We fit out trouser and skirt factories, each to one customer's floor and patterns. Edges are now overlocked and stacked by hand, and we want an automatic sewing workstation for this work.

1. One standing operator lays in a panel. The station overlocks one straight or gently curved long edge and stacks the panel unaided.
2. Panels are up to 1,200 mm long, 450 to 600 mm wide and 0.3 kg. Our fitters must be able to reset it for another width with hand tools.
3. The seam has three threads and is 5 mm wide, at up to 6,000 stitches a minute. The edge trim is adjustable from 0 to 5 mm.
4. A finished panel is on the stack within 4 s of the last stitch. The stack may weigh 15 kg.
5. The work surface stands 850 to 1,050 mm above the floor, lets cloth slide without snagging, and takes 200 N where someone leans on its edge.
6. Overall at most 2,100 mm long, 1,400 mm deep and 1,800 mm high, and at most 200 kg. Two people roll it into place and brake it.
7. The site gives 230 V single phase and air at 6 bar. The electrical rating is 0.7 kW.
8. Trimmings and thread tails are collected, not left on the table or floor.
9. All threads can be renewed without tools.
10. An emergency stop cuts motors and air, and only a deliberate reset restores them. No moving assembly over 2 kg may drop when the air fails. Except where they handle the cloth, moving parts leave a finger gap of 25 mm (ISO 13854).
11. We need 60 a year.

The maker should be an ordinary special-machine builder, with sheet metal, machining, welding, woodworking and coating, and suppliers for castings, mouldings, printed parts, rubber, electronics and catalogue components.

# The design

## What the panel asks for

At 6,000 stitches a minute and 3.2 mm a stitch, cloth runs at 320 mm/s, so a 1,200 mm edge takes 3.75 s. In that time the panel must be steered, its far side carried along, and the stacker brought back. The panel weighs 3 N. The real loads are the moving arm, the 150 N stack and a person leaning on the table.

## Main choices

| Question | Chosen | Rejected, and why |
|---|---|---|
| Panel to stack | Two parallel links, 650 long, swinging 88° | A single arm turns its pads through 88°. A straight slide needs 900 mm of rail and a second lift to clear the stack; the links rise 650 × (1 − cos 44°) = 182 mm by themselves |
| Needle drive | Servo under the head, belt 1:2 | A motor on the head's shaft puts 10 kg of motor and drive on the rubber mounts and takes the handwheel's place |
| Tools over the cloth | Arms from one rear post | A portal needs a front leg, where panels are laid in |
| Table | 18 mm plywood under 1.5 mm stainless | About 25 kg/m²; an 18 mm aluminium plate weighs 49 kg/m² |

A bought overlock head sits flush in the table. A wheeled steel deck carries two legs, the rear post, a stacker post and the cabinet.

## Steering the edge

The cloth runs against a square-edged fence, whose slots set the trim from 0 to 6 mm. A roller skewed by 6° drives it there. The roller hangs on a leaf spring 16 × 0.5 mm, 60 mm long. Its stiffness is 3EI/L³ = 0.48 N/mm, and 3.5° of preset bends it 3.7 mm, so the nip is a little over 1.7 N. Whether that steers every cloth without buckling it is to be tested. On curves a foam-faced disc holds the panel, which turns about it. The disc idles on bearings, since the feed does the turning.

Two 55 mm wheels carry the far side. Their stepper gives 0.3 N·m, or 11 N at the tyre. Pressed by up to 20 N and weighing 3 N, the cloth drags on the table with about 0.3 × 23 = 7 N, and less with air under it. At 130 rpm they run 374 mm/s, faster than the feed. The wheels stand 524 mm from the fence, for wide panels. A second set of holes brings them to 394 mm for narrow ones; their photocell then needs a new reflector strip on the table.

The carrier's arm is steel, 50 × 12 mm, and holds the wheels 568 mm in front of its cap plate. Under 20 N it bends 0.8 mm; in aluminium it would bend about 2.4 mm.

## Floating the cloth

Ducts routed in the plywood feed 186 jets of 0.6 mm. At 0.05 bar the air leaves at about 91 m/s; through 53 mm², with a flow coefficient of 0.62, that is about 180 l/min.

## Swinging the stacker

A 32 mm cylinder pushes 0.6 MPa × 804 mm² = 482 N. Its shortest lever, lifting off the table, is 105 mm, which gives 50 N·m, or 38 N·m after a quarter is allowed for seals and throttles. Beam and grippers (about 4 kg), links (1.7 kg each) and panel need 27 N·m to hold at 44°, and about 7 N·m more to swing in 1.5 s. A spring helps at the other end. At the table it is still stretched by about 45 mm and takes back roughly 1 N·m, so some 35 of the 38 N·m are used, and the start of this swing is to be tested with a full-size panel.

The push spreads the posts. If the rear post's foot takes no moment, the tie bar between them carries 482 × 512/344 = 720 N, only 5.5 MPa in its 22 × 6 mm section.

The beam hangs out to one side, so pivot play matters: 0.05 mm over 34 mm of bush lets the far gripper, 614 mm out, sag 0.9 mm for each pivot, 1.8 mm in all. The grippers keep 3 mm of stroke in reserve.

## Turning the needle

The 550 W servo gives 1.75 N·m at 3,000 rpm. Pulleys of 110 and 55 mm turn this into 0.87 N·m at 6,000 rpm. Slots in the motor hanger tension the belt. The handwheel stands outside the guard, so the guard stays on for threading.

## Pieces for 60 stations a year

At this volume no piece earns a mould or press tool. Flat blanks, stock sections and simple turning cover nearly everything.

| Family | Material | Process | What it asks of the shape |
|---|---|---|---|
| Deck, stiffeners | S235 | Laser, fold, weld | One thickness, 2.5 mm |
| Legs, posts | S235 tube 100 × 50 | Saw, drill | Square cuts; milled aluminium blocks locate the feet |
| Cabinet | DC01, 1.5 mm | Laser, fold | Open side, clinched nuts |
| Table skin, insert, fence | Stainless 304 | Laser, polish | No burrs toward the cloth |
| Table core | Plywood | Router | Ducts open to the top, closed by the skin |
| Links, beam, disc arm | 6061-T6 | Saw, ream, drill | Stock sections |
| Cylinder-eye sleeves | Phosphor bronze | Turn | One main chucking |
| Guide roller, hold-down pad | Acetal | Turn; laser | Plain discs and plates |
| Pads, saddle strips, disc face | Rubber, foam | Cut from sheet | Flat |
| Panel box, lid | PA12 | Powder sintering | Bosses included, no tool |

Head, servo, stepper, cylinders, valves, switchgear, casters and bearings are bought.

## Stopping and holding

The stop button works through a safety relay. This opens the contactor and the supply of valves and stepper, and a dump valve vents the air. Check valves in the stacker cylinder's ports lock its air in, so the arm stays where it is. A button on each valve frees the arm by hand, after which it sinks slowly to the nearer end.

## Tubes, leads and waste

One bundle climbs the rear post to the overhead arms. The other runs under the table, along the tie bar and up a link to the beam. Trimmings fall into a chute at the knife, and an ejector blows them to a bin. A suction cutter takes the thread tails.

## Assembly and service

Deck, casters and posts come first, then cabinet, shelf, head, motor and belt. The table is built aside and lowered on. Stacker, saddle, guard, overhead arms and thread stand follow. For threading, the table insert lifts out by a finger hole and the looper cover swings down.

## Check against the brief

| Need | Verdict |
|---|---|
| 1 Unaided sewing and stacking | To be tested on curved edges |
| 2 Panels | 600 mm wide: fits the table. 1,200 mm long: to be tested, as about 700 mm hang off the right-hand end when sewing starts; if they pull it askew, that end needs a support. 450 mm wide: to be tested, as the front gripper then overlaps the panel by under 10 mm and the rear one carries nearly all 0.3 kg; if the panel slips or twists, the beam needs a second set of holes for the front gripper. Reset: met, three screws and a new reflector strip |
| 3 Seam and speed | Seam 5 mm and trim 0 to 6 mm met; 6,000 a minute by ratio, torque under load to be tested |
| 4 Clearing, stack | 2.7 s (four gripper moves of 0.3 s, one swing of 1.5 s), to be tested. Stack's balance met: its 15 kg hang almost over the left casters, and the station's own weight lies well inside them. Each saddle upright is held by one M8 bolt, whose friction against tilting has to be worked out; if it is too low, each needs a second bolt |
| 5 Surface | Height met, 945 mm; sliding to be tested. Edge load not shown: beside its screw hole a rim tab sees about 215 MPa, close to yield, so the 4 mm tabs must be thicker; their screws' hold in plywood is to be tested |
| 6 Size, mass, moving | Met: 1,848 × 1,250 × 1,592 mm. Mass 155 kg estimated, to be weighed. All four casters have brakes. Their load isn't settled: with the stack and 200 N on the table, about 95 kg each on average if only two opposite corners bear, and more on the one nearer the load, rated 100 kg. Unless weighing so loaded, with the screens on, shows at most 100 kg on each, stronger casters are needed |
| 7 Supplies | 230 V and 6 bar met. 0.7 kW not shown: 550 W at the servo's shaft and 44 W at 24 V leave 106 W for all losses. The draw at full load has to be worked out, and the drive's power limited if it is higher |
| 8 Waste | To be tested |
| 9 Threading | Met, no tools |
| 10 Stop, reset, no drop | Met by circuit for motors, cylinders, blow gun and reset, holding time to be tested. The gun's hose starts at the manifold, behind the dump valve, as from the filter it would keep its air after a stop. The valve's flow is to be checked with gun and cylinders working together |
| 10 Finger gap | **Missed.** The guard leaves 25.5 mm at the beam, and the links, pivoted 84 mm apart, keep 84 × cos 44° − 30 − 5 = 25.4 mm beside their screw heads, where 64 mm would leave only 11 mm. But the beam closes on its rubber stop at the table's rear edge, and the stacker cylinder's rod end passes 5 mm behind a fixed brace, while its lock nut closes to 15 mm from the cylinder's nose. The lock nuts of disc and edge guide close to 7 and 6 mm in the same way, and the rams of carrier, hold-down and grippers to between 1 and 4 mm from their cylinders. At home the link head reaches 9 mm out past the guard rail, behind the guard's end, where it can strike or pinch someone. The edge guide's lever, as it lifts, shears past the plate that it hangs from. Before release screens, delivered with the station, must cover the brace, this lever, the link head's end (25 mm clear of it, which makes the station about 1,875 mm long), the rods of all these cylinders and the stop, moved there from the beam, and leave the check valves' buttons in reach. The screens' shapes, clear of the swinging cylinder, the tubes and the cloth, and the stop's new place have to be worked out; the model doesn't yet have them |
| 11 60 a year | Met with jigs, no moulds or press tools |

One more trade-off: the stacker ends its swing at the saddle in the cylinder's own cushion, which takes an estimated 1.5 J of its 2.2 J. Swinging much faster than 1.5 s would overload it.

design.py (build123d, millimetres) builds the pieces and their assembly, and ends with product, the parts list, where each made piece names the folder of its shop programs. Its other words: bodies: what moves as one, the first standing still; joins: how the copies of a body hold; joints: a tree, each at 0 in the pose drawn; flexible: thin and springy; stops: copies that meet at the end of a range; loops: pins that close a linkage; couples: gears, screws, belts and cables; springs: their two ends; cables: drawn only; order: each copy with the way it comes from, and how far; show: about six seconds of the product at work; carries: the load of its use; yearly: how many are made in a year; spec: the ratings, loads, sizes and flows of such a product; drives: what moves each axis; tools: tool points with their payload; tolerances: datums, sizes and fits that matter, by piece. Part 1 of 6:

FILE: design.py
"""Automatic serging workstation: an overlock head sunk into an air table, with edge guide, turning disc, cloth carrier and swing stacker."""

import math
from collections import namedtuple

from build123d import *


UP, DOWN, LEFT, RIGHT, FRONT, BACK = (0, 0, 1), (0, 0, -1), (-1, 0, 0), (1, 0, 0), (0, -1, 0), (0, 1, 0)
CUT = Mode.SUBTRACT


def facing(point, way, side=None):
    """A place at point whose z axis points along way."""
    return Location(Plane(point, x_dir=side, z_dir=way))


def spot(place, *point):
    return tuple((place * Pos(*point)).position)


def heading(place, way):
    return tuple((place * Pos(*way)).position - place.position)


def polar(radius, angle, centre=(0, 0)):
    return centre[0] + radius * math.cos(math.radians(angle)), centre[1] + radius * math.sin(math.radians(angle))


def about(size, middle=0):
    return middle - size / 2, middle + size / 2


def aimed(start, end, side):
    """A place at start that looks at end."""
    return facing(start, Vector(end) - Vector(start), side)


# ---------------------------------------------------------------- sizes

PITCH = {3: 0.5, 4: 0.7, 5: 0.8, 6: 1, 8: 1.25, 10: 1.25, 12: 1.75}  # M10 is the fine thread of a piston rod
CLEAR = {2.9: 3.4, 3: 3.4, 4: 4.5, 4.8: 5.5, 5: 5.5, 6: 6.6, 8: 9}
PLAY = 0.05  # on the diameter of running fits
END_PLAY, EYE_PLAY, LINK_PLAY = 0.1, 0.3, 0.5  # at each side of a pivot: between machined faces, beside plate, and beside coated bar
TIGHT = 0.01  # on the diameter of a bearing's or a dowel's seat
LEAD_IN = 0.5  # at the mouth of a close bore
CLOTH = 1  # disc, wheels, roller and presser foot are drawn as they stand on cloth of this thickness

# Deck and casters
DECK_L, DECK_W, DECK_H, DECK_Z, DECK_T = 1250, 700, 50, 170, 2.5
STIFFENER_L, STIFFENER_W, STIFFENER_H = 1150, 100, 42
CASTER_D, CASTER_W, CASTER_H, CASTER_TRAIL, CASTER_STEM = 75, 24, 107.5, 26, 12
CASTER_BLOCK, CASTER_INSET, PEDAL_L, PEDAL_TILT = 36, 23, 80, 25
CASTER_TURNS = (-25, -5, 180, 180)
DECK_AT = Pos(0, 0, DECK_Z)
CASTERS_AT = [Pos(i * (DECK_L / 2 - CASTER_INSET), j * (DECK_W / 2 - CASTER_INSET), CASTER_H) for j in (-1, 1) for i in (-1, 1)]
FORKS_AT = [place * Rot(0, 0, turn) for place, turn in zip(CASTERS_AT, CASTER_TURNS)]
CASTER_AXLE = (0, -CASTER_TRAIL, CASTER_D / 2 - CASTER_H)

# Legs and posts: tube 100 x 50, slipped over blocks
TUBE_W, TUBE_D, TUBE_T, TUBE_R = 50, 100, 2.3, 4.6
BLOCK_D, BLOCK_H, BLOCK_LEAD, BLOCK_PLAY = 90, 45, 2, 0.4  # the tube's seam lies on a narrow side, clear of the block
BLOCK_W = TUBE_W - 2 * TUBE_T - BLOCK_PLAY  # each lot of blocks is milled to the measured inside of its tube
BLOCK_BOLTS = [(i * 11, j * 16) for i in (-1, 1) for j in (-1, 1)]
LEG_BOLT_SPAN, LEG_BOLT_Z = 64, 22.5
LEG_XS, LEG_Y, HOOK_Z = (-235, 600), -205, 798
POST_X, POST_Y, POST_TOP = 112, 295, 1130
STACK_X, STACK_Y, STACK_TOP = -482, 293, 530
LEGS_AT = [Pos(x, LEG_Y, DECK_Z) for x in LEG_XS]
POST_AT = Pos(POST_X, POST_Y, DECK_Z)
STACK_POST_AT = Pos(STACK_X, STACK_Y, DECK_Z) * Rot(0, 0, 90)
FEET_AT = [*LEGS_AT, POST_AT, STACK_POST_AT]
CAP_BLOCK_AT = Pos(POST_X, POST_Y, POST_TOP) * Rot(180, 0, 0)
PIVOT_BLOCK_AT, PIVOT_BLOCK_D, PIVOT_BLOCK_H, PIVOT_BLOCK_CORNER = Pos(STACK_X, STACK_Y, STACK_TOP - BLOCK_H) * Rot(0, 0, 90), 110, 90, 8  # its head rests on the tube, and is wide enough for both pivots
FRONT_STIFFENER_AT = Pos(0, LEG_Y, DECK_Z - DECK_T)
REAR_STIFFENER_AT = Pos(0, POST_Y, DECK_Z - DECK_T)
POST_LEFT, POST_RIGHT = about(TUBE_W, POST_X)
POST_FRONT, POST_BACK = about(TUBE_D, POST_Y)
TIE_H, TIE_T, TIE_FOOT_T = 22, 6, 10
TIE_AT = Pos(STACK_X + TUBE_D / 2, STACK_Y, 514)
TIE_L = POST_LEFT - TIE_AT.position.X
TIE_FEET_AT, TIE_SPANS = [TIE_AT, TIE_AT * Pos(TIE_L, 0, 0) * Rot(0, 0, 180)], (28, 72)

# Table
TABLE_Z, SKIN_T, CORE_T = 945, 1.5, 18
RIM_D, RIM_T, RIM_R = 28, 1.5, 130
RIM_L, RIM_FRONT, TABLE_X, TABLE_BACK = 1184, -573, 248, 203
SKIN_INSET = 7
NOTCH_X, NOTCH_Y, NOTCH_R = (168, 480), 113, 10
INSERT_Y, INSERT_T, INSERT_GAP, LEDGE, FINGER_HOLE = 15, 3, 0.5, 12, 18  # the insert lifts out so that the loopers can be threaded
TONGUE_X, TONGUE_Y = 342, 143
LEDGE_END = TONGUE_Y - 6  # the right ledge stops short, so that its round corner clears the head on its rubber mounts
EARTH_BAY = (522, 172)  # the core leaves this corner of the skin free for its earth stud
JET_D, JET_PITCH, JET_COLUMNS, JET_ROWS, JET_Y = 0.6, 60, 18, 11, -510
DUCT_W, DUCT_H, DUCT_X, MAIN_W, MAIN_H = 6, 6, 8, 28, 10  # an air duct under each row of jets, and the main that feeds them
CORE_Z = TABLE_Z - SKIN_T - CORE_T
SKIN_AT, CORE_AT = Pos(TABLE_X, 0, TABLE_Z - SKIN_T), Pos(TABLE_X, 0, CORE_Z)
JET_XS = [(k - (JET_COLUMNS - 1) / 2) * JET_PITCH for k in range(JET_COLUMNS)]
JET_YS = [JET_Y + k * JET_PITCH for k in range(JET_ROWS)]
SIDE_XS = [[x for x in JET_XS if x + TABLE_X < NOTCH_X[0] - 20], [x for x in JET_XS if x + TABLE_X > NOTCH_X[1] + 20]]  # the rear rows stop beside the insert
FULL_YS = [y for y in JET_YS if y < INSERT_Y]
JET_LINES = [(JET_XS, y) for y in FULL_YS] + [(xs, y) for y in JET_YS[len(FULL_YS):] for xs in SIDE_XS]
DUCTS = [((xs[0], y), (xs[-1], y)) for xs, y in JET_LINES] + [((x, FULL_YS[-1]), (x, JET_YS[-1])) for x in (SIDE_XS[0][-2], SIDE_XS[1][1])]
INSERT_AT = Pos(0, 0, TABLE_Z - INSERT_T)
TABLE_INLET, INLET_BORE = (DUCT_X, JET_YS[7]), 8.5
RIMS_AT = [Pos(TABLE_X, RIM_FRONT, TABLE_Z - RIM_D / 2) * Rot(0, turn, 0) for turn in (180, 0)]
TAB_L, TAB_W, TAB_T, TAB_HOLE = 40, 25, 4, 26
TAB_GAP = math.sqrt((RIM_D / 2) ** 2 - (TABLE_Z - RIM_D / 2 - CORE_Z) ** 2)
TABS_AT = [tab for i in (-1, 1) for tab in (
    *[CORE_AT * Pos(i * x, RIM_FRONT + TAB_GAP) * Rot(0, 0, 90) for x in (40, 300)],
    *[CORE_AT * Pos(i * (RIM_L / 2 - TAB_GAP), y) * Rot(0, 0, 90 + i * 90) for y in (-360, 120)])]
RAIL_W, RAIL_H, RAIL_T, RAIL_Y = 60, 80, 5, (-435, 172)
RAILS_AT = [Pos(x + TUBE_W / 2 + RAIL_T, 0, CORE_Z) * Rot(0, 180, 0) for x in LEG_XS]
BAR, BAR_X = 25, (-946, -120)  # cloth support bar
BAR_AT = Pos(0, TABLE_BACK - BAR / 2, TABLE_Z - SKIN_T - BAR / 2)
BAR_FRONT, BAR_Z = TABLE_BACK - BAR, BAR_AT.position.Z
BAR_BOLTS, SEAT_X, SEAT_W, SEAT_H = (-305, -148), (-322, -130), 30, 50  # the bar lies on an angle at the end of the left rail
SEAT_AT = facing((0, RAIL_Y[1], BAR_Z - BAR / 2), DOWN, BACK)
RIM_PATH = [(0.25, 0, 0), (RIM_L / 2, 0, 0), (RIM_L / 2, BAR_FRONT - RIM_FRONT - 0.5, 0)]
STOP_D, STOP_H, BUFFER_H = 20, 75.5, 12
LARGE_WASHER, LARGE_WASHER_T = (24, 8.4), 2
STOP_AT = Pos(2, 190, TABLE_Z)  # behind the cloth's edge
TAPE_AT, TAPE_SIZE = Pos(405, -428, TABLE_Z), (16, 90, 0.3)

# Cabinet and head shelf
CABINET_W, CABINET_D, CABINET_H, CABINET_T, CABINET_LIP = 148, 382, 580, 1.5, 22
CABINET_AT = Pos(473, -52, DECK_Z)
GROMMET_D, GROMMETS = 28, [(200, 520), (100, 68)]
SHELF_X, SHELF_Y, SHELF_T = (180, 623), (-55, 440), 8
SHELF_Z = DECK_Z + CABINET_H
SHELF_AT, SHELF_TOP = Pos(0, 0, SHELF_Z), SHELF_Z + SHELF_T
ANGLE_W, ANGLE_T, ANGLE_L = 50, 6, 80
ANGLE_AT = Pos(POST_RIGHT, POST_Y, SHELF_Z) * Rot(180, 0, 0)
PROP_D = 20
PROPS_AT = [Pos(x, 0, SHELF_TOP) for x in (205, 445)]
WALL_AT = CABINET_AT * Pos(CABINET_T, 0, 0)  # inner face of the left wall
BOARD_L, BOARD_W, BOARD_T, BOARD_HOLE, STANDOFF_H = 160, 100, 1.6, 3.2, 8
BOARD_HOLES = [(i * (BOARD_L / 2 - 5), j * (BOARD_W / 2 - 5)) for i in (-1, 0, 1) for j in (-1, 1)]
BOARD_AT = CABINET_AT * facing((STANDOFF_H, 260, 320), RIGHT, BACK)
BOARD_PLUGS = {"supply": (-62, 38), "stop": (-46, 38), "servo": (-29, 38), "display": (-9, 38), "reeds": (15, 38), "fence cell": (33, 38), "monitors": (52, 38),
               "valves": (-49, -38), "ejector": (-17, -38), "stepper": (18, -38), "carrier cell": (52, -38)}  # no two are alike
EARTH_L, LUG_RING_T, LUG_WASHER_T = 12, 0.8, 0.5
EARTHS_AT = [CABINET_AT * facing((0, 150, 365), RIGHT, FRONT), CABINET_AT * facing((CABINET_W + CABINET_T, 60, 330), LEFT, UP),
             DECK_AT * facing((440, 220, -DECK_T), UP, FRONT), facing((502, 187, TABLE_Z), DOWN, BACK)]  # studs in cabinet, cover, deck and table skin
BONDS_AT = [*[facing((x, 170, SHELF_TOP), UP, BACK) for x in (540, 500, 520)], facing((430, 260, 830), RIGHT, DOWN)]  # earth screws, one a lead: in the shelf for feed, head and table skin, and in the head
LUGS_AT = [place * Pos(0, 0, wall) for place, wall in zip(EARTHS_AT, (CABINET_T, CABINET_T, DECK_T, SKIN_T))] + BONDS_AT
TYPE_PLATE_AT, TYPE_PLATE, WALL_HOLE = CABINET_AT * facing((44, 0, 35), FRONT, RIGHT), (76, 50, 0.5), (14, 547)
DIN_AT, DIN_L = WALL_AT * Pos(0, 190, 440), 300  # top-hat rail 35 x 7.5
MODULES = {"Breaker": (110, 36, 85, 70), "Contactor": (58, 45, 80, 85), "Power supply": (0, 40, 90, 100), "Safety relay": (-34, 22.5, 99, 114), "Terminal strip": (-88, 80, 50, 42)}  # place on the rail, width, height, depth
DRIVER_AT = WALL_AT * Pos(0, 305, 150)
INLET_AT, INLET_BODY = CABINET_AT * facing((70, CABINET_D, 420), BACK, UP), (27, 31)  # IEC 60320 C14 with fuse drawer
SWITCH_AT = CABINET_AT * Pos(0, 70, 280)
MANIFOLD_AT, VALVES, VALVE_PITCH = CABINET_AT * Pos(0, 155, 160), 10, 16
REGULATED = {"lift 1": 1, "lift 2": 3, "presser": 6, "disc": 8, "carrier": 9}  # valves whose down stroke is set to a light pressure
DUMP_AT = MANIFOLD_AT * Pos(0, -VALVES * VALVE_PITCH / 2 - 2, -26)
GUN_OUTLET = (-12, -VALVES * VALVE_PITCH / 2 - 2, 22)  # on the manifold, so that the dump valve vents the blow gun too; its bore is left out
CORD_GLAND_AT, CORD_GLAND_BORE = CABINET_AT * facing((0, 242, 520), LEFT), 7
AIR_BLOCK_AT = CABINET_AT * Pos(0, 185, 80)
BIN_AT = CABINET_AT * Pos(70, CABINET_D, 290)
WASTE_D, BIN_PORT = 20, (-40, 90)  # hose for the trimmings

# Overlock head
# Its stitch length (1 to 3.8) and differential are drawn at one setting, and its presser spring and seals are left out
HEAD_AT = Pos(355, 170, TABLE_Z)
CASE_X, CASE_Y, CASE_Z, CASE_T = (-145, 75), (-45, 250), (-150, -3), 6
TOWER_Y, TOWER_RIGHT, TOWER_TOP, LID_T = 30, 30, 104, 6
NOSE_X, NOSE_Y, NOSE_Z = (-100, -6), -14, 46
PLATE_FRONT = TONGUE_Y + 1 - HEAD_AT.position.Y
MOUNT_D, MOUNT_H, SHIM_T = 30, 20, 1  # the shims set the cloth plate flush with the table
HEAD_FOOT = SHELF_TOP + SHIM_T + MOUNT_H - TABLE_Z
MOUNTS_AT = [HEAD_AT * Pos(x, y, HEAD_FOOT) for x in (-125, 55) for y in (-20, 180)]
SHAFT, SHAFT_D, ROCKER_D, PIN_D, ROD_W = (-45, -50), 14, 10, 6, 6
NEEDLE_LEAN, NEEDLE_YOKE, NEEDLE_LEVER, INNER_LEVER = 20, 85, 48, 30
NEEDLE_PIN = polar(NEEDLE_YOKE, 90 + NEEDLE_LEAN)
NEEDLE_PIVOT = polar(-NEEDLE_LEVER, NEEDLE_LEAN, NEEDLE_PIN)
NEEDLE_AT = HEAD_AT * Rot(0, -NEEDLE_LEAN, 0)
KNIFE_PIVOT, SEAM, TRIM = (-75, 28), 5, 3
FEED_PIVOT, FEED_GUIDE, FEED_BAR_PIN, FEED_LIFT, FEED_LIFT_D = (-115, -100), (-122, -22), (-78, -45), 0.7, 20
Crank = namedtuple("Crank", "y throw angle d end")
CRANKS = {"needle": Crank(150, 7.5, 180, 32, polar(INNER_LEVER, 0, NEEDLE_PIVOT)), "knife": Crank(128, 1.3, 180, 22, polar(INNER_LEVER, 0, KNIFE_PIVOT)),
          "feed": Crank(-30, 1.6, 0, 22, (-115, -50)), "lower looper": Crank(45, 4, 0, 28, (-45, -115)), "upper looper": Crank(104, 7, 20, 32, (-45, -99))}
Feed = namedtuple("Feed", "y link pin dog top")
FEEDS = {"main": Feed(-13, -18.1, CRANKS["feed"].end, (-19, -4), -0.2), "differential": Feed(-6.9, -1.8, (-115, -42), (8, 23), -0.3)}
LINK_W, BALL_D = 4, 10
# The lower looper takes the needle's loop 40 degrees after its lowest place; the upper one crosses behind the lower, and stands over the cloth as the needle comes down
LOWER_PIVOT, LOWER_TIP, LOWER_X, LOOPER_T = (10, -115), (9, -7.7), 1, 1.2
UPPER_PIVOT, UPPER_PIN, UPPER_GUIDE, UPPER_TIP, UPPER_X, UPPER_SLOT = (81, -102), (34, -110), (31.5, -70), (6.5, -9), -0.7, (19, 50)
CHAMBER_X, CHAMBER_BACK, CHAMBER_FLOOR, CHAMBER_T = -12, 95, -137, 3  # the loopers work in a dry chamber
CHUTE_X, CHUTE_Y, CHUTE_Z, SPIGOT, SPIGOT_END, SPIGOT_THREAD = (7, 40), (SEAM + 1, TOWER_Y - 0.5), -52, (17.5, -40), 95, 10
EJECTOR_D, EJECTOR_L, EJECTOR_SOCKET, EJECTOR_PORT, EJECTOR_JET_D, EJECTOR_JET_LEAN = 32, 60, 48, (26, 0, 18), 0.6, 20
EJECTOR_AT = HEAD_AT * facing((SPIGOT_END - SPIGOT_THREAD, *SPIGOT), RIGHT, DOWN)
HANDWHEEL_D, HANDWHEEL_Y, BOSS_END, HEAD_PULLEY_Y = 72, (316, 354), 275, (280, 299)  # the handwheel stands out behind the belt guard, a fixed boss fills the guard's back
MAGNET_D, MAGNET_H, MAGNET_R, SENSOR, SENSOR_SEAT, SENSOR_GAP = 6, 3, 24, (16, 28, 16), 17, 1.5
MAGNET_AT = HEAD_AT * facing((SHAFT[0], HEAD_PULLEY_Y[0] + MAGNET_H, SHAFT[1] + MAGNET_R), FRONT)  # it passes the sensor with the needle up
SENSOR_AT = HEAD_AT * facing((SHAFT[0] + SENSOR_SEAT, HEAD_PULLEY_Y[0] - SENSOR_GAP - SENSOR[0], SHAFT[1]), RIGHT, BACK)
PRESSER_PIVOT, PRESSER_PIN, PRESSER_Y, PRESSER_LIFT = (-130, 22), (-43, 22), (-14, -6), 4
BELT_Y, HEAD_PULLEY_D, MOTOR_PULLEY_D, BELT_H = 290, 55, 110, 5.5  # V-belt, section M
GROOVE_W, GROOVE_OVER, GROOVE_UNDER, GROOVE_ANGLE = 8, 2.7, 6.3, 38  # JIS B 1854 M: width on the pitch line, depth over and under it
CUTTER_AT, CUTTER_PORT = HEAD_AT * Pos(-125, 17, 0), (8, 5)
FENCE_AT, FENCE_X, FENCE_W, FENCE_T, FENCE_SET = HEAD_AT * Pos(0, SEAM + TRIM, 0), (42, 118), 21, 2, 3  # its slots set the trim from 0 to 6
FENCE_SCREWS, FENCE_LID_Y, FENCE_LID_T, FENCE_EAR = [(60, 11), (94, 11)], (-34, 18), 1.5, 38  # the lid makes a slot in which the cloth can't buckle
MONITOR_BAR_AT, MONITOR_BAR_L, MONITOR_BAR_T = HEAD_AT * Pos(TOWER_RIGHT, 42, 36), 128, 3
MONITOR_EYE = (-6, -20)
MONITORS_AT = [MONITOR_BAR_AT * Pos(x, 0, 0) * Rot(0, -25, 0) for x in (70, 93, 116)]

# Servo motor
MOTOR_Z, MOTOR_D, MOTOR_L, MOTOR_SHAFT, MOTOR_BOLTS = 612, 140, 225, 15, 90
HANGER_W, HANGER_T, HANGER_FOOT, HANGER_DROP, BELT_TAKE_UP = 170, 5, 65, 76, 24
MOTOR_AT = Pos(HEAD_AT.position.X + SHAFT[0], SHELF_Y[1] - HANGER_T, MOTOR_Z)
BELT_AT = Pos(MOTOR_AT.position.X, HEAD_AT.position.Y + BELT_Y, MOTOR_Z)
SERVO_PLUG, SERVO_PLUG_H = (93, -200, -76), 50
SERVO_FLANK = ((-33, -76), (-24, -200))  # the drive box's left side, where the motor's two leads enter
SERVO_BOOTS_AT = [MOTOR_AT * facing((x, y, z), (SERVO_FLANK[1][1] - SERVO_FLANK[0][1], 0, SERVO_FLANK[0][0] - SERVO_FLANK[1][0]))
                  for y, share in ((-208, 0.4), (-205, 0.8)) for x, z in [[a + share * (b - a) for a, b in zip(*SERVO_FLANK)]]]
BELT_SPAN = TABLE_Z + SHAFT[1] - MOTOR_Z
PULLEY_W, PULLEY_HUB_D, PULLEY_HUB_L, SHOULDER_D = 18, 34, 14, 19
SHROUD_W, SHROUD_D, SHROUD_T, SHROUD_BACK_T, SHROUD_GAP = 130, 50, 1.2, 2, 4  # belt guard, and the plate that closes it toward the head
SHROUD_Y, SHROUD_Z = HANGER_T + SHROUD_BACK_T, (-HANGER_DROP, BELT_SPAN + 50)

# Rod ends of ISO 8139: bore and thread, width, head, centre to the shank's end; the length of the piston rod's thread, and its lock nut. Their balls are drawn fixed
RodEnd = namedtuple("RodEnd", "d width head reach thread nut")
END_8, END_10 = RodEnd(8, 12, 24, 36, 20, (13, 4)), RodEnd(10, 14, 28, 43, 22, (16, 5))
# Air cylinders: bore, rod, body length, stroke, how far out as drawn, nose length, body to the rod's thread when in, rod end, and rear eye (bore, width, how far behind the body).
# Those of bore 20 and 25 have the faces of ISO 6432, that of 32 the lengths of ISO 15552; all have G1/8 ports. Each that presses on cloth meets the table before its stroke ends.
Cyl = namedtuple("Cyl", "bore rod length stroke out nose shoulder end eye", defaults=[None])
STACK_CYL, DISC_CYL = Cyl(32, 12, 344, 250, 250, 16, 26, END_10, (10, 14, 22)), Cyl(25, 10, 135, 70, 20, 22, 28, END_10)
GUIDE_CYL, PRESSER_CYL = Cyl(20, 8, 87, 25, 25, 20, 24, END_8, (8, 16, 9)), Cyl(20, 8, 87, 25, 23, 20, 24, END_8)
BARREL_T, COVER_L, NOSE_D, NOSE_NUT, PISTON_L, EYE_D, EYE_W = 0.7, 20, 22, (32, 10), 10, 10, 10
PORT_D, PORT_PITCH = 9.73, 0.907  # G1/8
TWIN_W, TWIN_T, TWIN_LONG, TWIN_SHORT, TWIN_STROKE = 30, 20, 60, 46, 15  # twin-rod cylinders, bore 10
RAM_T, RAM_W, RAM_GAP, TWIN_BOLTS, RAM_BOLTS, RAM_SIDE_BOLTS = 8, 18, 3, 16, 10, 22
RAM_FACE = RAM_GAP + RAM_T
SLIDE_L, SLIDE_BACK, SLIDE_BOLTS, SLIDE_END_T, SLIDE_LIP = 52, 24, 18, 12, (44, 2)  # the carrier's slide
SLIDE_RAIL_W, SLIDE_RAIL_Y, SLIDE_RAIL_L = 18, (-12, -6), 50  # its wide ball guide takes 3.5 N m when cloth lies under the idler alone
CARRIER_OUT, HOLD_GAP, PINCH_GAP, GRIP_GAP = 13, 12, 14, 12  # what these use of their stroke
SLEEVE_HEAD, SLEEVE_L = 2, EYE_W + 2 * EYE_PLAY
Pin = namedtuple("Pin", "d length collar collar_d screw")
STACK_PIN, TANG_PIN, END_PIN = (Pin(d, width + 2 * EYE_PLAY, *rest) for (d, width, *_), rest in ((END_10, (4, 18, 6)), (GUIDE_CYL.eye, (5, 14, 5)), (END_8, (7, 14, 5))))

# Stacker
LINK_L, LINK_S, LINK_SPAN, LINK_LEAN, LINK_Z = 650, 30, 84, 44, 557  # the span leaves a finger gap of 25 beside the lug's screw heads at both ends of the swing
BUSH_D, BUSH_L, BUSH_FLANGE, BUSH_FLANGE_D, PIVOT_D, PIVOT_HEAD = 16, 12, 2, 22, 12, 2.5
PIVOT_L = LINK_S + 2 * (BUSH_FLANGE + LINK_PLAY)
PIVOT_FACE = STACK_Y - BLOCK_W / 2
LINK_Y = PIVOT_FACE - PIVOT_HEAD - PIVOT_L / 2
WASHER_FRONT = LINK_Y - PIVOT_L / 2 - LARGE_WASHER_T
LINKS_AT = [Pos(STACK_X + i * LINK_SPAN / 2, LINK_Y, LINK_Z) * Rot(0, -LINK_LEAN, 0) for i in (1, -1)]
LOWER_PIVOTS, UPPER_PIVOTS = ([Pos(spot(link, 0, 0, z)) for link in LINKS_AT] for z in (0, LINK_L))
NIPPLES_AT = [place * facing((i * LINK_S / 2, 0, z), (i, 0, 0)) for place, i in zip(LINKS_AT, (1, -1)) for z in (4, LINK_L - 4)]
LUG_T, LUG_EYE, LUG_SPRING, LUG_BOLTS = 10, (26, 178), (28, 208), (165, 210)
LUG_Y, ANCHOR_S, ANCHOR_L = -LINK_S / 2, 20, 80
ANCHOR_AT = Pos(POST_RIGHT + ANCHOR_S / 2, LINK_Y + LUG_Y, 682)
STACK_PINS_AT = [ANCHOR_AT * facing((0, 0, 0), FRONT), LINKS_AT[0] * facing((LUG_EYE[0], LUG_Y, LUG_EYE[1]), FRONT)]
STACK_ANCHOR, STACK_EYE = (spot(place, 0, 0, STACK_PIN.collar + STACK_PIN.length / 2) for place in STACK_PINS_AT)
STACK_CYL_AT = aimed(STACK_ANCHOR, STACK_EYE, FRONT) * Pos(0, 0, STACK_CYL.eye[2])  # the swing ends at the saddle in the cylinder's own cushion: 1.5 J at 1.5 s a stroke
STACK_END_AT = STACK_CYL_AT * Pos(0, 0, math.dist(STACK_ANCHOR, STACK_EYE) - STACK_CYL.eye[2])
REED_BODY = (-20, 4)
REEDS_AT = [STACK_CYL_AT * Pos(0, 0, 72) * Rot(0, 180, 0), STACK_CYL_AT * Pos(0, 0, 319)]  # over the piston at both ends of the swing
SPRING_D, SPRING_WIRE, SPRING_FREE, PEG_D, PEG_L, PEG_NOTCH = 14, 1.4, 340, 6, 32, 24
PEGS_AT = [Pos(POST_X, POST_FRONT, 735), Pos(spot(LINKS_AT[0], LUG_SPRING[0], LUG_Y + LUG_T, LUG_SPRING[1])) * Rot(180, 0, 0)]
SPRING_ENDS, HOOK_GAP = [spot(peg, 0, -PEG_NOTCH, 0) for peg in PEGS_AT], PEG_D / 2 + 0.5
SPRING_AT = aimed(*SPRING_ENDS, None) * Pos(0, 0, HOOK_GAP)
SPRING_L = math.dist(*SPRING_ENDS) - 2 * HOOK_GAP
STAY_W, STAY_T, STAY_X = 28, 4, -652
SPACER_L = WASHER_FRONT - TABLE_BACK - STAY_T
STAY_AT = aimed((LOWER_PIVOTS[0].position.X, TABLE_BACK, LINK_Z), (STAY_X, TABLE_BACK, BAR_Z), BACK) * Rot(0, 0, -90)
STAY_L = math.hypot(LOWER_PIVOTS[0].position.X - STAY_X, BAR_Z - LINK_Z)
LINK_HEAD_T, CHEEK_T, CHEEK_L = 10, 8, 96
LINK_HEAD_AT = UPPER_PIVOTS[0] * Pos(0, -PIVOT_L / 2 - PIVOT_HEAD - LINK_HEAD_T, 0)
BEAM_W, BEAM_H, BEAM_L, BEAM_GAP = 25, 40, 596, 8
BEAM_AT = LINK_HEAD_AT * Pos(-20, -BEAM_GAP, 28)
CHEEK_AT = BEAM_AT * Pos(-BEAM_W / 2, BEAM_GAP, 0)
BEAM_DOWEL, BEAM_DOWELS_AT = (5, 20), [BEAM_AT * facing((-BEAM_W / 2 - CHEEK_T, y, 0), RIGHT) for y in (-14, -80)]  # they keep the beam level

# Grippers; their sizes count from the face of the lift cylinder's ram
GRIPPERS_AT = [BEAM_AT * Pos((BEAM_W + TWIN_T) / 2, y, -74) for y in (-576, -289)]
GRIP_PLATE_X, GRIP_PLATE_W, GRIP_PLATE_T = (-50, 12), 36, 6
JAW_L, JAW_W, JAW_H, JAW_X, PAD_T = 200, 32, 12, -7, 3
BLADE_L, BLADE_T, BLADE_RIB, BLADE_TAB = 190, 2, 14, 30
SOLE_W = 20
LIFTS_AT = [place * facing((0, 0, RAM_FACE), DOWN, FRONT) for place in GRIPPERS_AT]
PINCHES_AT = [place * facing((-TWIN_T / 2 - 2 - TWIN_SHORT, 0, TWIN_T / 2), LEFT, FRONT) for place in GRIPPERS_AT]
PINCH_RAMS_AT = [place * Pos(0, 0, TWIN_STROKE) for place in PINCHES_AT]
BLADES_AT = [Pos(spot(place, 0, 0, RAM_FACE)) for place in PINCH_RAMS_AT]
JAWS_AT = [place * Pos(JAW_X, 0, -GRIP_PLATE_T - JAW_H) for place in GRIPPERS_AT]
BLADE_REACH = JAWS_AT[0].position.X - JAW_W / 2 - BLADES_AT[0].position.X - PINCH_GAP
BLADE_DROP = BLADES_AT[0].position.Z - JAWS_AT[0].position.Z

# Saddle; its sizes count from the upper edge of its face
SADDLE_L, SADDLE_W, SADDLE_LIP, SADDLE_T, SADDLE_LEAN, STRIP_T = 765, 210, 26, 3, 27, 3
SADDLE_AT, SADDLE_BOLTS = Pos(-575, -206, 923) * Rot(0, -SADDLE_LEAN, 0), (85, 117)
STRIP_W = SADDLE_LIP - 2 * SADDLE_T
STRIPS_AT = [SADDLE_AT * Pos(-SADDLE_LIP + STRIP_W / 2, 0, z) for z in (0, -SADDLE_W - STRIP_T)]
UPRIGHT_W, UPRIGHT_T, UPRIGHT_TAB, UPRIGHT_BOLT_Z, UPRIGHT_LEAN = 50, 6, 44, 40, 4.4
SADDLE_LUG_T, SADDLE_LUG_H = 6, 70
UPRIGHTS_AT = [Pos(-598, y, DECK_Z) for y in (-325, 129)]
UPRIGHT_SCREW_Y = 29

# Guard round the stacker's left end
GUARD_W, GUARD_T, GUARD_X, GUARD_Y, GUARD_SPLICE, GUARD_TOP = 50, 12, -954, -497, 747, 1044
GUARD_KNEE, GUARD_FOOT_L, GUARD_RAIL_W, GUARD_LAP = (-760, 347), 345, 25, (16, 60)
GUARD_FOOT_T, GUARD_BOLTS, FOOT_BACKING_T, FOOT_BACKING_Y, FOOT_BACKING_Z = 30, (225, 315), 10, (205, 355), (2, 42)  # the backing ties the skirt to the front stiffener
FRONT_STIFFENER_X = (DECK_T + FOOT_BACKING_T - DECK_L / 2, DECK_L / 2 - 6)
GUARD_AT = Pos(-DECK_L / 2, GUARD_Y, DECK_Z - DECK_H)
GUARD_POST_AT = Pos(GUARD_X, GUARD_Y - GUARD_T, GUARD_SPLICE - GUARD_LAP[0])
GUARD_RAIL_AT = Pos(-972, GUARD_Y - GUARD_T, GUARD_TOP)  # over 25 from the beam at home, the finger gap of ISO 13854
GUARD_DROP_T = 8
GUARD_DROP_AT = Pos(-934, BAR_FRONT, BAR_Z)

# Cap plate and overhead arms
CAP_X, CAP_Y, CAP_T = (64, 395), (222, 400), 12
CAP_AT, CAP_TOP = Pos(0, 0, POST_TOP), POST_TOP + CAP_T
ARM_BOLTS = (255, 345)
CARRIER_X, CARRIER_ARM_W, CARRIER_ARM_T, CARRIER_ARM_Y = 225, 50, 12, (-336, 370)
CARRIER_ARM_AT = Pos(CARRIER_X, 0, POST_TOP - CARRIER_ARM_T)
AMPLIFIER_AT, AMPLIFIER = Pos(246, 230, CAP_TOP), (34, 12, 15)
CLIPS_AT, CLIP_EYE = [CARRIER_ARM_AT * Pos(0, y, 0) for y in (-70, -150, -240)], (12, -5)
DISC_X, DISC_Y, DISC_ARM_W, DISC_ARM_T, DISC_ARM_NOSE, DISC_ARM_SLIT = 372, -75, 38, 18, 30, 1
DISC_BORE = DISC_CYL.bore + 2 * BARREL_T
CLAMP_BOLTS, CLAMP_END = 44, DISC_ARM_NOSE + 1  # a cap at its side clamps the thin barrel; its screws are light ones, tightened to 1.3 N m, so that the bore stays true
DISC_ARM_AT = Pos(DISC_X, DISC_Y, POST_TOP - DISC_ARM_T)

# Cloth carrier
HANG_H, HANG_T, HANG_SLOT, BACKING_T, BACKING_Z = 98, 20, (10, 32), 3, (-88, -22)
JACK_EAR, JACK_Y, HEIGHT_SET = (9, 13, -16), 8, 5  # the backing plate hangs by its ear on the jack screw; slots set carrier and edge guide so much up or down
HANG_AT = CARRIER_ARM_AT * Pos(0, CARRIER_ARM_Y[0], 0)
HANG_STEP = 130  # a second set of holes brings the carrier this much nearer the needle, for narrow panels
CARRIER_CYL_AT = facing((CARRIER_X, CARRIER_ARM_Y[0] - BACKING_T - SLIDE_BACK, 1040), DOWN, RIGHT)
CARRIER_RAM_AT = CARRIER_CYL_AT * Pos(0, 0, CARRIER_OUT)
TYRE_BORE, TYRE_CORD, WHEEL_W, WHEEL_SPAN = 45, 5, 12, 255
CORD_D, CORD_PULLEY_D, CORD_Y, WHEEL_Y = 3, 24, 14, 26  # round belt
AXLE_AT = Pos(CARRIER_X, CARRIER_CYL_AT.position.Y - RAM_W / 2, TABLE_Z + CLOTH + TYRE_BORE / 2 + TYRE_CORD)
WHEELS_AT = [AXLE_AT * facing((x, WHEEL_Y, 0), FRONT, UP) for x in (0, WHEEL_SPAN)]
BRACKET_W, BRACKET_T, STEPPER_S, STEPPER_L, STEPPER_BOLTS, STEPPER_PILOT, STEPPER_SHAFT = 42, 3, 35, 52, 26, 22, 5  # NEMA 14
WHEEL_ARM_X, WHEEL_ARM_H, WHEEL_ARM_T, END_PLATE_X, END_PLATE_T = (28, 238), 22, 8, (200, 278), 6
WHEEL_ARM_BOLTS, END_PLATE_BOLTS = (37, 53), (212, 228)
END_SLIT, END_PINCH = 2, 268
IDLER_BEARING, IDLER_SPACER_D = (5, 16, 5, 8.5), 8  # 625
IDLER_SPACER_L = WHEEL_Y + WHEEL_W / 2 - 2 * IDLER_BEARING[2]
CROSS_L, CROSS_LEG, CROSS_H, CROSS_T = 172, 68, 13, 5
CROSS_AT = HANG_AT * Pos(CARRIER_ARM_W / 2, -49, 1 + CROSS_H / 2 - HANG_H)  # the bar passes under the slide's lower elbow at its lowest setting
CELLS_AT = [CROSS_AT * Pos(155, 0, 0), FENCE_AT * Pos(FENCE_X[0], -17, FENCE_EAR - 6) * Rot(0, 0, -90)]
P_CLIP_AT, P_CLIP_EYE = CROSS_AT * Pos(55, CROSS_T, 0), (4, -7)
PLUG_AT = HANG_AT * Pos(-CARRIER_ARM_W / 2, HANG_T / 2, -86)

# Turning disc
DISC_D, DISC_T, FOAM_T, HUB_D, HUB_H = 140, 2, 18, 36, 13
DISC_BEARING, SPINDLE_D, SPINDLE_L, HUB_BOLT_R = (8, 16, 5, 10.6), 14, 24, 13  # 688
DISC_AT = Pos(DISC_X, DISC_Y, TABLE_Z + CLOTH + FOAM_T)
YOKE_T, YOKE_REACH, GUIDE_ROD_D, GUIDE_ROD_L = 4, 30, 8, 128
YOKE_AT = DISC_AT * Pos(0, 0, SPINDLE_L)
DISC_CYL_AT = YOKE_AT * facing((0, 0, YOKE_T + DISC_CYL.end.nut[1] + 1 + DISC_CYL.shoulder + DISC_CYL.out + DISC_CYL.length), DOWN, FRONT)
STEADY_AT = Pos(spot(DISC_CYL_AT, 0, 0, DISC_CYL.length + YOKE_T))

# Edge guide: a bell crank lowers an arm with a trailing leaf spring, whose skewed roller drives the cloth against the fence with a nip of under 2 N
GUIDE_SKEW, GUIDE_LIFT, ROLLER_D, ROLLER_CORD = 6, 20.8, 30, 3  # both ends of the lift are those of the cylinder's stroke
GUIDE_AT = Pos(392, 95, 1008) * Rot(0, 0, -GUIDE_SKEW)
GUIDE_EYE, GUIDE_ANCHOR, GUIDE_FOOT = (32, 75), (-147, 21), (28, -12)
GUIDE_ROLLER = (GUIDE_FOOT[0], 66, TABLE_Z + CLOTH + ROLLER_D / 2 - GUIDE_AT.position.Z)
LEAF_W, LEAF_T, LEAF_R, LEAF_L, LEAF_FREE, ROLLER_WINDOW = 16, 0.5, 2, 60, 3.5, (24, 16)  # free, the leaf is bent so many degrees further down
LEAF_X, LEAF_Y, LEAF_Z = GUIDE_ROLLER[0] + LEAF_L, GUIDE_ROLLER[1] - SLEEVE_L / 2 + LEAF_R, GUIDE_ROLLER[2] + ROLLER_D / 2 + 2.5  # it lies over the roller, so the side force only twists it
ROLLER_ARM_T, ROLLER_ARM_Z, ROLLER_ARM_BOLTS = 3, (-26, -15), 10
GUIDE_HANGS = {"lever": ((0, 0), (-21, DISC_ARM_AT.position.Z - GUIDE_AT.position.Z), SLEEVE_L - EYE_PLAY),
               "cylinder": (GUIDE_ANCHOR, (-166, CARRIER_ARM_AT.position.Z - GUIDE_AT.position.Z), 0)}  # pivot, top, plane
HANGER_TOP_W, HANGER_DOWEL, DOWEL_SPAN = 34, (4, 16), 22  # two dowels set each hanger to the skew
HANGER_DOWELS_AT = [GUIDE_AT * Pos(x, plane, top[1] - HANGER_DOWEL[1] / 2) for _, top, plane in GUIDE_HANGS.values() for x in about(DOWEL_SPAN, top[0])]
TANG_PIN_AT, END_PIN_AT = (GUIDE_AT * facing((x, -EYE_W / 2, z), FRONT) for x, z in (GUIDE_ANCHOR, GUIDE_EYE))
GUIDE_PLANE = -EYE_W / 2 - END_PIN.collar - END_PIN.length / 2
GUIDE_CYL_AT = GUIDE_AT * aimed((GUIDE_ANCHOR[0], GUIDE_PLANE, GUIDE_ANCHOR[1]), (GUIDE_EYE[0], GUIDE_PLANE, GUIDE_EYE[1]), FRONT) * Pos(0, 0, GUIDE_CYL.eye[2])
GUIDE_END_AT = GUIDE_CYL_AT * Pos(0, 0, math.dist(GUIDE_ANCHOR, GUIDE_EYE) - GUIDE_CYL.eye[2])
ROLLER_AT = GUIDE_AT * facing(GUIDE_ROLLER, BACK)

# Presser cylinder and hold-down
PRESSER_PLATE_T, PRESSER_OFFSET = 4, -31
PRESSER_PLATE_AT = HEAD_AT * Pos(PRESSER_PIN[0], PRESSER_OFFSET, TOWER_TOP + LID_T)
PRESSER_CYL_AT = PRESSER_PLATE_AT * facing((0, 0, PRESSER_PLATE_T + PRESSER_CYL.length), DOWN, FRONT)
PRESSER_END_AT = HEAD_AT * facing((PRESSER_PIN[0], PRESSER_OFFSET, PRESSER_PIN[1]), DOWN, FRONT)
PRESSER_STOP_AT = PRESSER_END_AT * facing((0, 0, -END_8.reach - END_8.nut[1]), DOWN)  # a sleeve on the rod meets the nose, and so ends the lift
PRESSER_STOP_D, PRESSER_STOP_L = 14, PRESSER_CYL_AT.position.Z - PRESSER_CYL.length - PRESSER_CYL.nose - PRESSER_LIFT - PRESSER_STOP_AT.position.Z
HOLD_PAD_T, HOLD_PAD_X, HOLD_BRACKET_T, HOLD_BRACKET_L, HOLD_BRACKET_H = 10, (-15, 34), 4, 95, 24
HOLD_PAD_AT = Pos(186, 145, TABLE_Z + HOLD_GAP)
HOLD_CYL_AT = HOLD_PAD_AT * facing((0, 0, HOLD_PAD_T + RAM_FACE), DOWN, LEFT)
HOLD_BRACKET_AT = Pos(HEAD_AT.position.X + CASE_X[0], HOLD_PAD_AT.position.Y + TWIN_T / 2, HOLD_CYL_AT.position.Z + TWIN_SHORT - 6)

# Thread stand
MAST_D, MAST_L = 16, 450
MAST_AT = Pos(107, 375, CAP_TOP)
CLAMP_L, CLAMP_W, CLAMP_H, CLAMP_REACH, THREAD_ROD_D, THREAD_ROD_R = 48, 26, 18, 17, 8, 16
CLAMPS_AT = [MAST_AT * Pos(0, 0, 134), MAST_AT * Pos(0, 0, 425) * Rot(0, 0, 90)]
THREAD_ARMS_AT = [place * Pos(-CLAMP_W / 2 - 6, -CLAMP_REACH, 0) for place in CLAMPS_AT]
GUIDE_ARM_L, GUIDE_ARM_DROP, EYE_BAR_L, EYE_BAR_HOLES = 250, 40, 135, (45, 80, 115)
KNUCKLE_S, KNUCKLE_L, KNUCKLE_REACH = 16, 32, 12
KNUCKLE_AT = THREAD_ARMS_AT[0] * Pos(GUIDE_ARM_L, 0, -26)
EYE_BAR_AT = KNUCKLE_AT * Pos(-12, -KNUCKLE_REACH, 0)
CONE_XS, CONE_Y, CONE_Z, CONE_TUBE, CONE_TUBE_T = (220, 365, 510), 600, 932, 25, 2
CONE_D, CONE_TOP_D, CONE_H, DISH_D, DISH_H = 90, 66, 135, 125, 20
CONE_ARM_AT = Pos(POST_X, POST_BACK, CONE_Z - CONE_TUBE / 2)
CONE_BAR_AT = Pos(POST_X + CONE_TUBE / 2, CONE_Y, CONE_Z - CONE_TUBE / 2)
CONE_ARM_L, CONE_BAR_L = CONE_Y + CONE_TUBE / 2 - POST_BACK, CONE_XS[-1] + 25 - CONE_BAR_AT.position.X
TUBE_PLUGS_AT = [CONE_ARM_AT * facing((0, CONE_ARM_L, 0), BACK), CONE_BAR_AT * facing((CONE_BAR_L, 0, 0), RIGHT)]
DISHES_AT = [Pos(x, CONE_Y, CONE_Z) for x in CONE_XS]
HANGER_ROD_L, HANGER_ROD_ARM = CONE_Y - THREAD_ARMS_AT[1].position.Y, 400
GUIDE_ARM_PATH = [(0, 0, 0), (GUIDE_ARM_L, 0, 0), (GUIDE_ARM_L, 0, -GUIDE_ARM_DROP)]
HANGER_PATH = [(0, 0, 0), (HANGER_ROD_L, 0, 0), (HANGER_ROD_L, -HANGER_ROD_ARM, 0)]
EYELET_D, EYELET_BORE, EYELET_L, EYELET_FLANGE, THREAD_EYE = 4, 2, 9, (6, 1.5), 4.1  # ceramic
HANGER_EYES = [(HANGER_ROD_L, THREAD_ARMS_AT[1].position.X - x) for x in CONE_XS]
EYELETS_AT = [THREAD_ARMS_AT[1] * Pos(x, y, THREAD_ROD_D / 2) for x, y in HANGER_EYES] + [EYE_BAR_AT * Pos(x, 0, THREAD_ROD_D / 2) for x in EYE_BAR_HOLES]

# Operator panel
PANEL_POST_D, PANEL_TURN, PANEL_TILT, PANEL_ARM_X, PANEL_ARM_W, PANEL_ARM_H = 20, 25, 28, (-18, 148), 24, 16
PANEL_POST_AT = Pos(526, 260, SHELF_TOP)
CONDUIT_D, CONDUIT_AT, LEADS_AT = 12, PANEL_POST_AT * Pos(-4, -26, 0), PANEL_POST_AT * Pos(38, -28, 0)  # two glands close the cabinet's top
GLAND_D, LEAD_GLAND_D, GLAND_THREADS, GLAND_H, GLAND_NUT_H = 16, 20, (9, 15), 24, 5  # M16 and M20 x 1.5, with short or long thread
LEAD_D, LEAD_HOLES = 3, [polar(3.8, angle) for angle in range(0, 360, 72)]
PANEL_ARM_AT = Pos(526, 260, 1036) * Rot(0, 0, -PANEL_TURN)
PANEL_PIVOT_AT = PANEL_ARM_AT * Pos(126, PANEL_ARM_W / 2, PANEL_ARM_H / 2) * Rot(0, -PANEL_TILT, 0)
BOX_D, BOX_W, BOX_H, BOX_T, BOX_RISE, PANEL_BRACKET_T, BOX_FLOOR = 38, 140, 100, 3, 22, 4, 6
BOX_AT = PANEL_PIVOT_AT * Pos(-23, -4, BOX_RISE + BOX_H / 2)
LID_AT = BOX_AT * facing((BOX_D, 0, 0), RIGHT, BACK)
DISPLAY, DISPLAY_AT, BUTTON_AT, BUTTON_D = (76, 58), LID_AT * Pos(-20, 5, 0), LID_AT * Pos(40, 6, 0), 22
DISPLAY_BOSS = 6
GLAND_AT = BOX_AT * facing((20, -42, -BOX_H / 2), DOWN)
RESET_AT, RESET_D, RESET_NUT = BOX_AT * facing((20, BOX_W / 2, -22), BACK, UP), 12, (18, 6)  # the safety relay's reset button

# Air service on the right leg
FILTER_AT = LEGS_AT[1] * Pos(TUBE_W / 2, 0, 160)
HOOK_AT, HOOK_R, HOOK_WIRE = facing((LEG_XS[1], LEG_Y - TUBE_D / 2, HOOK_Z), FRONT, RIGHT), 17, 7
COUPLING, COUPLING_L = (48, 0, -130), 42
GUN_AT = Pos(LEG_XS[1] + HOOK_R, LEG_Y - TUBE_D / 2 - 26, HOOK_Z)

# Ties that hold the two bundles of tubes; the last carries the blow gun's hose past the right leg
TIE_RISE, TIE_BORE = 14, 22
TIES_AT = [*[facing((POST_X, POST_BACK, z), BACK, UP) for z in (400, 760)], *[facing((x, TIE_AT.position.Y + TIE_T / 2, TIE_AT.position.Z), BACK, RIGHT) for x in (-60, -280)],
           *[LINKS_AT[0] * facing((0, LINK_S / 2, z), BACK, UP) for z in (130, 220)], BEAM_AT * facing((0, -220, BEAM_H / 2), UP, BACK),
           facing((LEG_XS[1] - TUBE_W / 2, LEG_Y, 420), LEFT, FRONT)]
TIED = ["Rear post-1"] * 2 + ["Tie bar-1"] * 2 + ["Drive link-1"] * 2 + ["Gripper beam-1", "Leg-2"]
BEAM_TIE_AT, TIE_MOUNT_T, TIE_TAB = BEAM_AT * facing((0, -36, BEAM_H / 2), UP, BACK), 2.5, -14

# ---------------------------------------------------------------- fasteners: standard, size, length, what each passes before its thread, seats

Screws = namedtuple("Screws", "kind d length grip seats")  # those in tapped metal go in with medium thread lock
CAP, BUTTON, SUNK, GRUB, WOOD, TAPPING = "ISO4762", "ISO7380", "ISO10642", "ISO4026", "WOOD", "TAPPING"


def seats(places, points, way):
    """Where screw heads bear: points and the way that the heads look, on each of the places."""
    return [place * facing(point, way) for place in (places if isinstance(places, list) else [places]) for point in points]


def twin_seats(places, length, side):
    return seats(places, [(x, side * TWIN_T / 2, 6 - length) for x in about(TWIN_BOLTS)], (0, side, 0))


def pin_screws(kind, pin, length, places):
    return Screws(kind, pin.screw, length, pin.collar + pin.length, seats(places, [(0, 0, pin.collar + pin.length)], UP))


TUBE_SOCKETS = [*FEET_AT, CAP_BLOCK_AT, PIVOT_BLOCK_AT]
EYES_AT = [GUIDE_AT * facing((0, SLEEVE_L / 2, 0), FRONT), ROLLER_AT * Pos(0, 0, -SLEEVE_L / 2)]
CABINET_BOLTS = [(x, y) for x in (30, 120) for y in (40, 270)]
SCREWS = {
    "Foot bolt": Screws(CAP, 8, 25, 2 * DECK_T, seats(FEET_AT, [(x, y, -2 * DECK_T) for x, y in BLOCK_BOLTS], DOWN)),
    "Leg bolt": Screws(CAP, 8, 20, (TUBE_W - BLOCK_W) / 2, [seat for place in TUBE_SOCKETS for i in (-1, 1) for seat in seats(place, [(i * TUBE_W / 2, y, LEG_BOLT_Z) for y in about(LEG_BOLT_SPAN)], (i, 0, 0))]),
    "Cap bolt": Screws(CAP, 8, 30, CAP_T, seats(CAP_BLOCK_AT, [(x, y, -CAP_T) for x, y in BLOCK_BOLTS], DOWN)),
    "Tie screw": Screws(CAP, 5, 20, TIE_FOOT_T, [seat for place, span in zip(TIE_FEET_AT, TIE_SPANS) for seat in seats(place, [(TIE_FOOT_T, y, 0) for y in about(span)], RIGHT)]),
    "Leg plug screw": Screws(BUTTON, 5, 12, 0, [facing((LEG_XS[0], LEG_Y - TUBE_D / 2, HOOK_Z), FRONT)]),
    "Table screw": Screws(WOOD, 3, 16, SKIN_T, seats(SKIN_AT, [(i * x, y, SKIN_T) for i in (-1, 1) for x, y in ((140, -540), (305, -480), (450, -480), (450, -360), (510, -240), (510, 60), (240, -120))] + [(-160, 140, SKIN_T), (300, 140, SKIN_T)], UP)),
    "Tab screw": Screws(TAPPING, 4.8, 19, TAB_T, seats(TABS_AT, [(TAB_HOLE, 0, -TAB_T)], DOWN)),
    "Rail screw": Screws(TAPPING, 4.8, 19, RAIL_T, seats(RAILS_AT, [(RAIL_W / 2 + 5, y, RAIL_T) for y in (-420, -300, 0, 120)], UP)),
    "Bar bolt": Screws(CAP, 6, 40, SKIN_T + BAR + RAIL_T, seats(BAR_AT, [(x, 0, BAR / 2 + SKIN_T) for x in BAR_BOLTS], UP)),
    "Stop bolt": Screws(CAP, 8, 35, CORE_T + SKIN_T + LARGE_WASHER_T, seats(STOP_AT, [(0, 0, -CORE_T - SKIN_T - LARGE_WASHER_T)], DOWN)),
    "Cabinet bolt": Screws(CAP, 5, 10, DECK_T + CABINET_T, seats(CABINET_AT, [(x, y, -DECK_T) for x, y in CABINET_BOLTS], DOWN)),
    "Shelf bolt": Screws(CAP, 5, 14, SHELF_T + CABINET_T, seats(CABINET_AT, [(x, y, CABINET_H + SHELF_T) for x, y in CABINET_BOLTS], UP)),
    "Cover screw": Screws(BUTTON, 5, 10, 2 * CABINET_T, seats(CABINET_AT, [(CABINET_W + CABINET_T, y, z) for y in (13, CABINET_D - 13) for z in (60, CABINET_H - 60)], RIGHT)),
    "Wall screw": Screws(CAP, 5, 10, 4 + CABINET_T, seats(MANIFOLD_AT, [(-4, y, 0) for y in (-90, 90)], LEFT) + seats(SWITCH_AT, [(-4, y, 0) for y in (-58, 58)], LEFT) + seats(AIR_BLOCK_AT, [(-4, y, 0) for y in (-48, 48)], LEFT)
                         + seats(BIN_AT, [(x, 4, 22) for x in (-35, 35)], BACK)),
    "Gear screw": Screws(CAP, 3, 5, 1 + CABINET_T, seats(DIN_AT, [(1, y, 0) for y in about(DIN_L - 20)], RIGHT) + seats(DRIVER_AT, [(1, y, 0) for y in (-40, 40)], RIGHT) + seats(INLET_AT, [(x, 0, 1) for x in (-20, 20)], UP)),
    "Board screw": Screws(CAP, 3, 6, BOARD_T, seats(BOARD_AT, [(x, y, BOARD_T) for x, y in BOARD_HOLES], UP)),
    "Angle bolt": Screws(CAP, 6, 16, SHELF_T, seats(ANGLE_AT, [(30, y, -SHELF_T) for y in (-25, 25)], DOWN)),
    "Prop screw": Screws(SUNK, 4, 30, SKIN_T + CORE_T, seats(PROPS_AT, [(0, 0, TABLE_Z - SHELF_TOP)], UP)),
    "Prop bolt": Screws(CAP, 8, 25, SHELF_T, seats(PROPS_AT, [(0, 0, -SHELF_T)], DOWN)),
    "Post bolt": Screws(CAP, 8, 20, SHELF_T, seats(PANEL_POST_AT, [(0, 0, -SHELF_T)], DOWN)),
    "Mount screw": Screws(CAP, 6, 16, SHELF_T + SHIM_T, seats(MOUNTS_AT, [(0, 0, -MOUNT_H - SHIM_T - SHELF_T)], DOWN)),
    "Hanger bolt": Screws(CAP, 6, 14, HANGER_T, seats(MOTOR_AT, [(x, -42, SHELF_Z - MOTOR_Z - HANGER_T) for x in (-60, 0, 60)], DOWN)),
    "Motor bolt": Screws(CAP, 6, 16, HANGER_T, seats(MOTOR_AT, [(x, HANGER_T, z) for x in about(MOTOR_BOLTS) for z in about(MOTOR_BOLTS)], BACK)),
    "Pulley set screw": Screws(GRUB, 5, 10, 0, seats(BELT_AT, [(0, (PULLEY_W + PULLEY_HUB_L) / 2, MOTOR_SHAFT / 2 - 1 + 10)], UP)),
    "Belt guard screw": Screws(BUTTON, 4, 8, SHROUD_T + SHROUD_BACK_T, seats(MOTOR_AT, [(x, SHROUD_Y + SHROUD_T, z) for x in about(HANGER_W - 16) for z in (-40, 100)], BACK)),
    "Belt guard top screw": Screws(BUTTON, 4, 6, SHROUD_T, seats(MOTOR_AT, [(x, SHROUD_Y + SHROUD_T, BELT_SPAN) for x in about(HANGER_W - 16)], BACK)),
    "Sensor screw": Screws(BUTTON, 3, 20, SENSOR[2], seats(SENSOR_AT, [(SENSOR[0] / 2, y, SENSOR[2]) for y in about(18)], UP)),
    "Bond screw": Screws(CAP, 4, 8, LUG_RING_T + LUG_WASHER_T, seats(BONDS_AT, [(0, 0, LUG_RING_T + LUG_WASHER_T)], UP)),
    "Upright bolt": Screws(CAP, 8, 25, UPRIGHT_T + SADDLE_LUG_T, seats(UPRIGHTS_AT, [(0, UPRIGHT_T + SADDLE_LUG_T, UPRIGHT_BOLT_Z)], BACK)),
    "Saddle screw": Screws(CAP, 5, 10, SADDLE_T, seats(SADDLE_AT, [(0, place.position.Y + UPRIGHT_SCREW_Y - SADDLE_AT.position.Y, -z) for place in UPRIGHTS_AT for z in SADDLE_BOLTS], RIGHT)),
    "Guard bolt": Screws(CAP, 8, 45, GUARD_FOOT_T + DECK_T, seats(GUARD_AT, [(-GUARD_FOOT_T, y, 22) for y in GUARD_BOLTS], LEFT)),
    "Splice bolt": Screws(CAP, 8, 35, 2 * GUARD_T, seats(GUARD_POST_AT, [(0, 0, GUARD_LAP[0])], FRONT)),
    "Drop bolt": Screws(CAP, 6, 40, GUARD_DROP_T + BAR, seats(GUARD_DROP_AT, [(0, -GUARD_DROP_T, 0)], FRONT)),
    "Stay screw": Screws(CAP, 5, 16, STAY_T, seats(STAY_AT, [(0, STAY_T, STAY_L)], BACK)),
    "Pivot bolt": Screws(CAP, 8, 90, PIVOT_FACE - TABLE_BACK, seats(LOWER_PIVOTS[0], [(0, TABLE_BACK - LINK_Y, 0)], FRONT)),
    "Guide pivot bolt": Screws(CAP, 8, 60, PIVOT_FACE - WASHER_FRONT, seats(LOWER_PIVOTS[1], [(0, WASHER_FRONT - LINK_Y, 0)], FRONT)),
    "Link head bolt": Screws(BUTTON, 8, 60, LINK_HEAD_T + PIVOT_HEAD + PIVOT_L + LARGE_WASHER_T, seats(LINK_HEAD_AT, [(x, 0, 0) for x in (0, -LINK_SPAN)], FRONT)),
    "Lug screw": Screws(CAP, 5, 40, LINK_S, seats(LINKS_AT[0], [(-LINK_S / 2, LUG_Y + LUG_T / 2, z) for z in (LUG_BOLTS[0] - 15, LUG_BOLTS[1] + 15)], LEFT)),
    "Eye screw": Screws(CAP, 6, 20, SLEEVE_L + SLEEVE_HEAD, [place * Pos(0, 0, SLEEVE_L + SLEEVE_HEAD) for place in EYES_AT]),
    "Stacker eye screw": pin_screws(BUTTON, STACK_PIN, 30, STACK_PINS_AT),
    "Tang screw": pin_screws(CAP, TANG_PIN, 30, TANG_PIN_AT),
    "Rod end screw": pin_screws(CAP, END_PIN, 30, END_PIN_AT),
    "Beam tie screw": Screws(CAP, 4, 10, TIE_MOUNT_T, seats(BEAM_TIE_AT, [(TIE_TAB, 0, TIE_MOUNT_T)], UP)),
    "Cheek bolt": Screws(CAP, 6, 35, BEAM_W, seats(BEAM_AT, [(BEAM_W / 2, y, 0) for y in (-64, -36)], RIGHT)),
    "Lift screw": Screws(CAP, 4, 30, TWIN_T, twin_seats(LIFTS_AT, TWIN_LONG, -1)),
    "Pinch screw": Screws(CAP, 4, 25, TWIN_T, twin_seats(PINCHES_AT, TWIN_SHORT, 1)),
    "Jaw screw": Screws(SUNK, 4, 25, JAW_H + GRIP_PLATE_T, seats(JAWS_AT, [(-JAW_X, y, 0) for y in about(RAM_BOLTS)], DOWN)),
    "Blade screw": Screws(BUTTON, 4, 8, BLADE_T, seats(BLADES_AT, [(-BLADE_T, y, 0) for y in about(RAM_BOLTS)], LEFT)),
    "Arm bolt": Screws(CAP, 8, 25, CAP_T, [facing((x, y, CAP_TOP), UP) for x in (CARRIER_X, DISC_X) for y in ARM_BOLTS]),
    "Amplifier screw": Screws(CAP, 3, 20, AMPLIFIER[2], seats(AMPLIFIER_AT, [(x, 0, AMPLIFIER[2]) for x in (-11, 11)], UP)),
    "Clip screw": Screws(CAP, 6, 20, CARRIER_ARM_T, seats(CLIPS_AT, [(0, 0, CARRIER_ARM_T)], UP)),
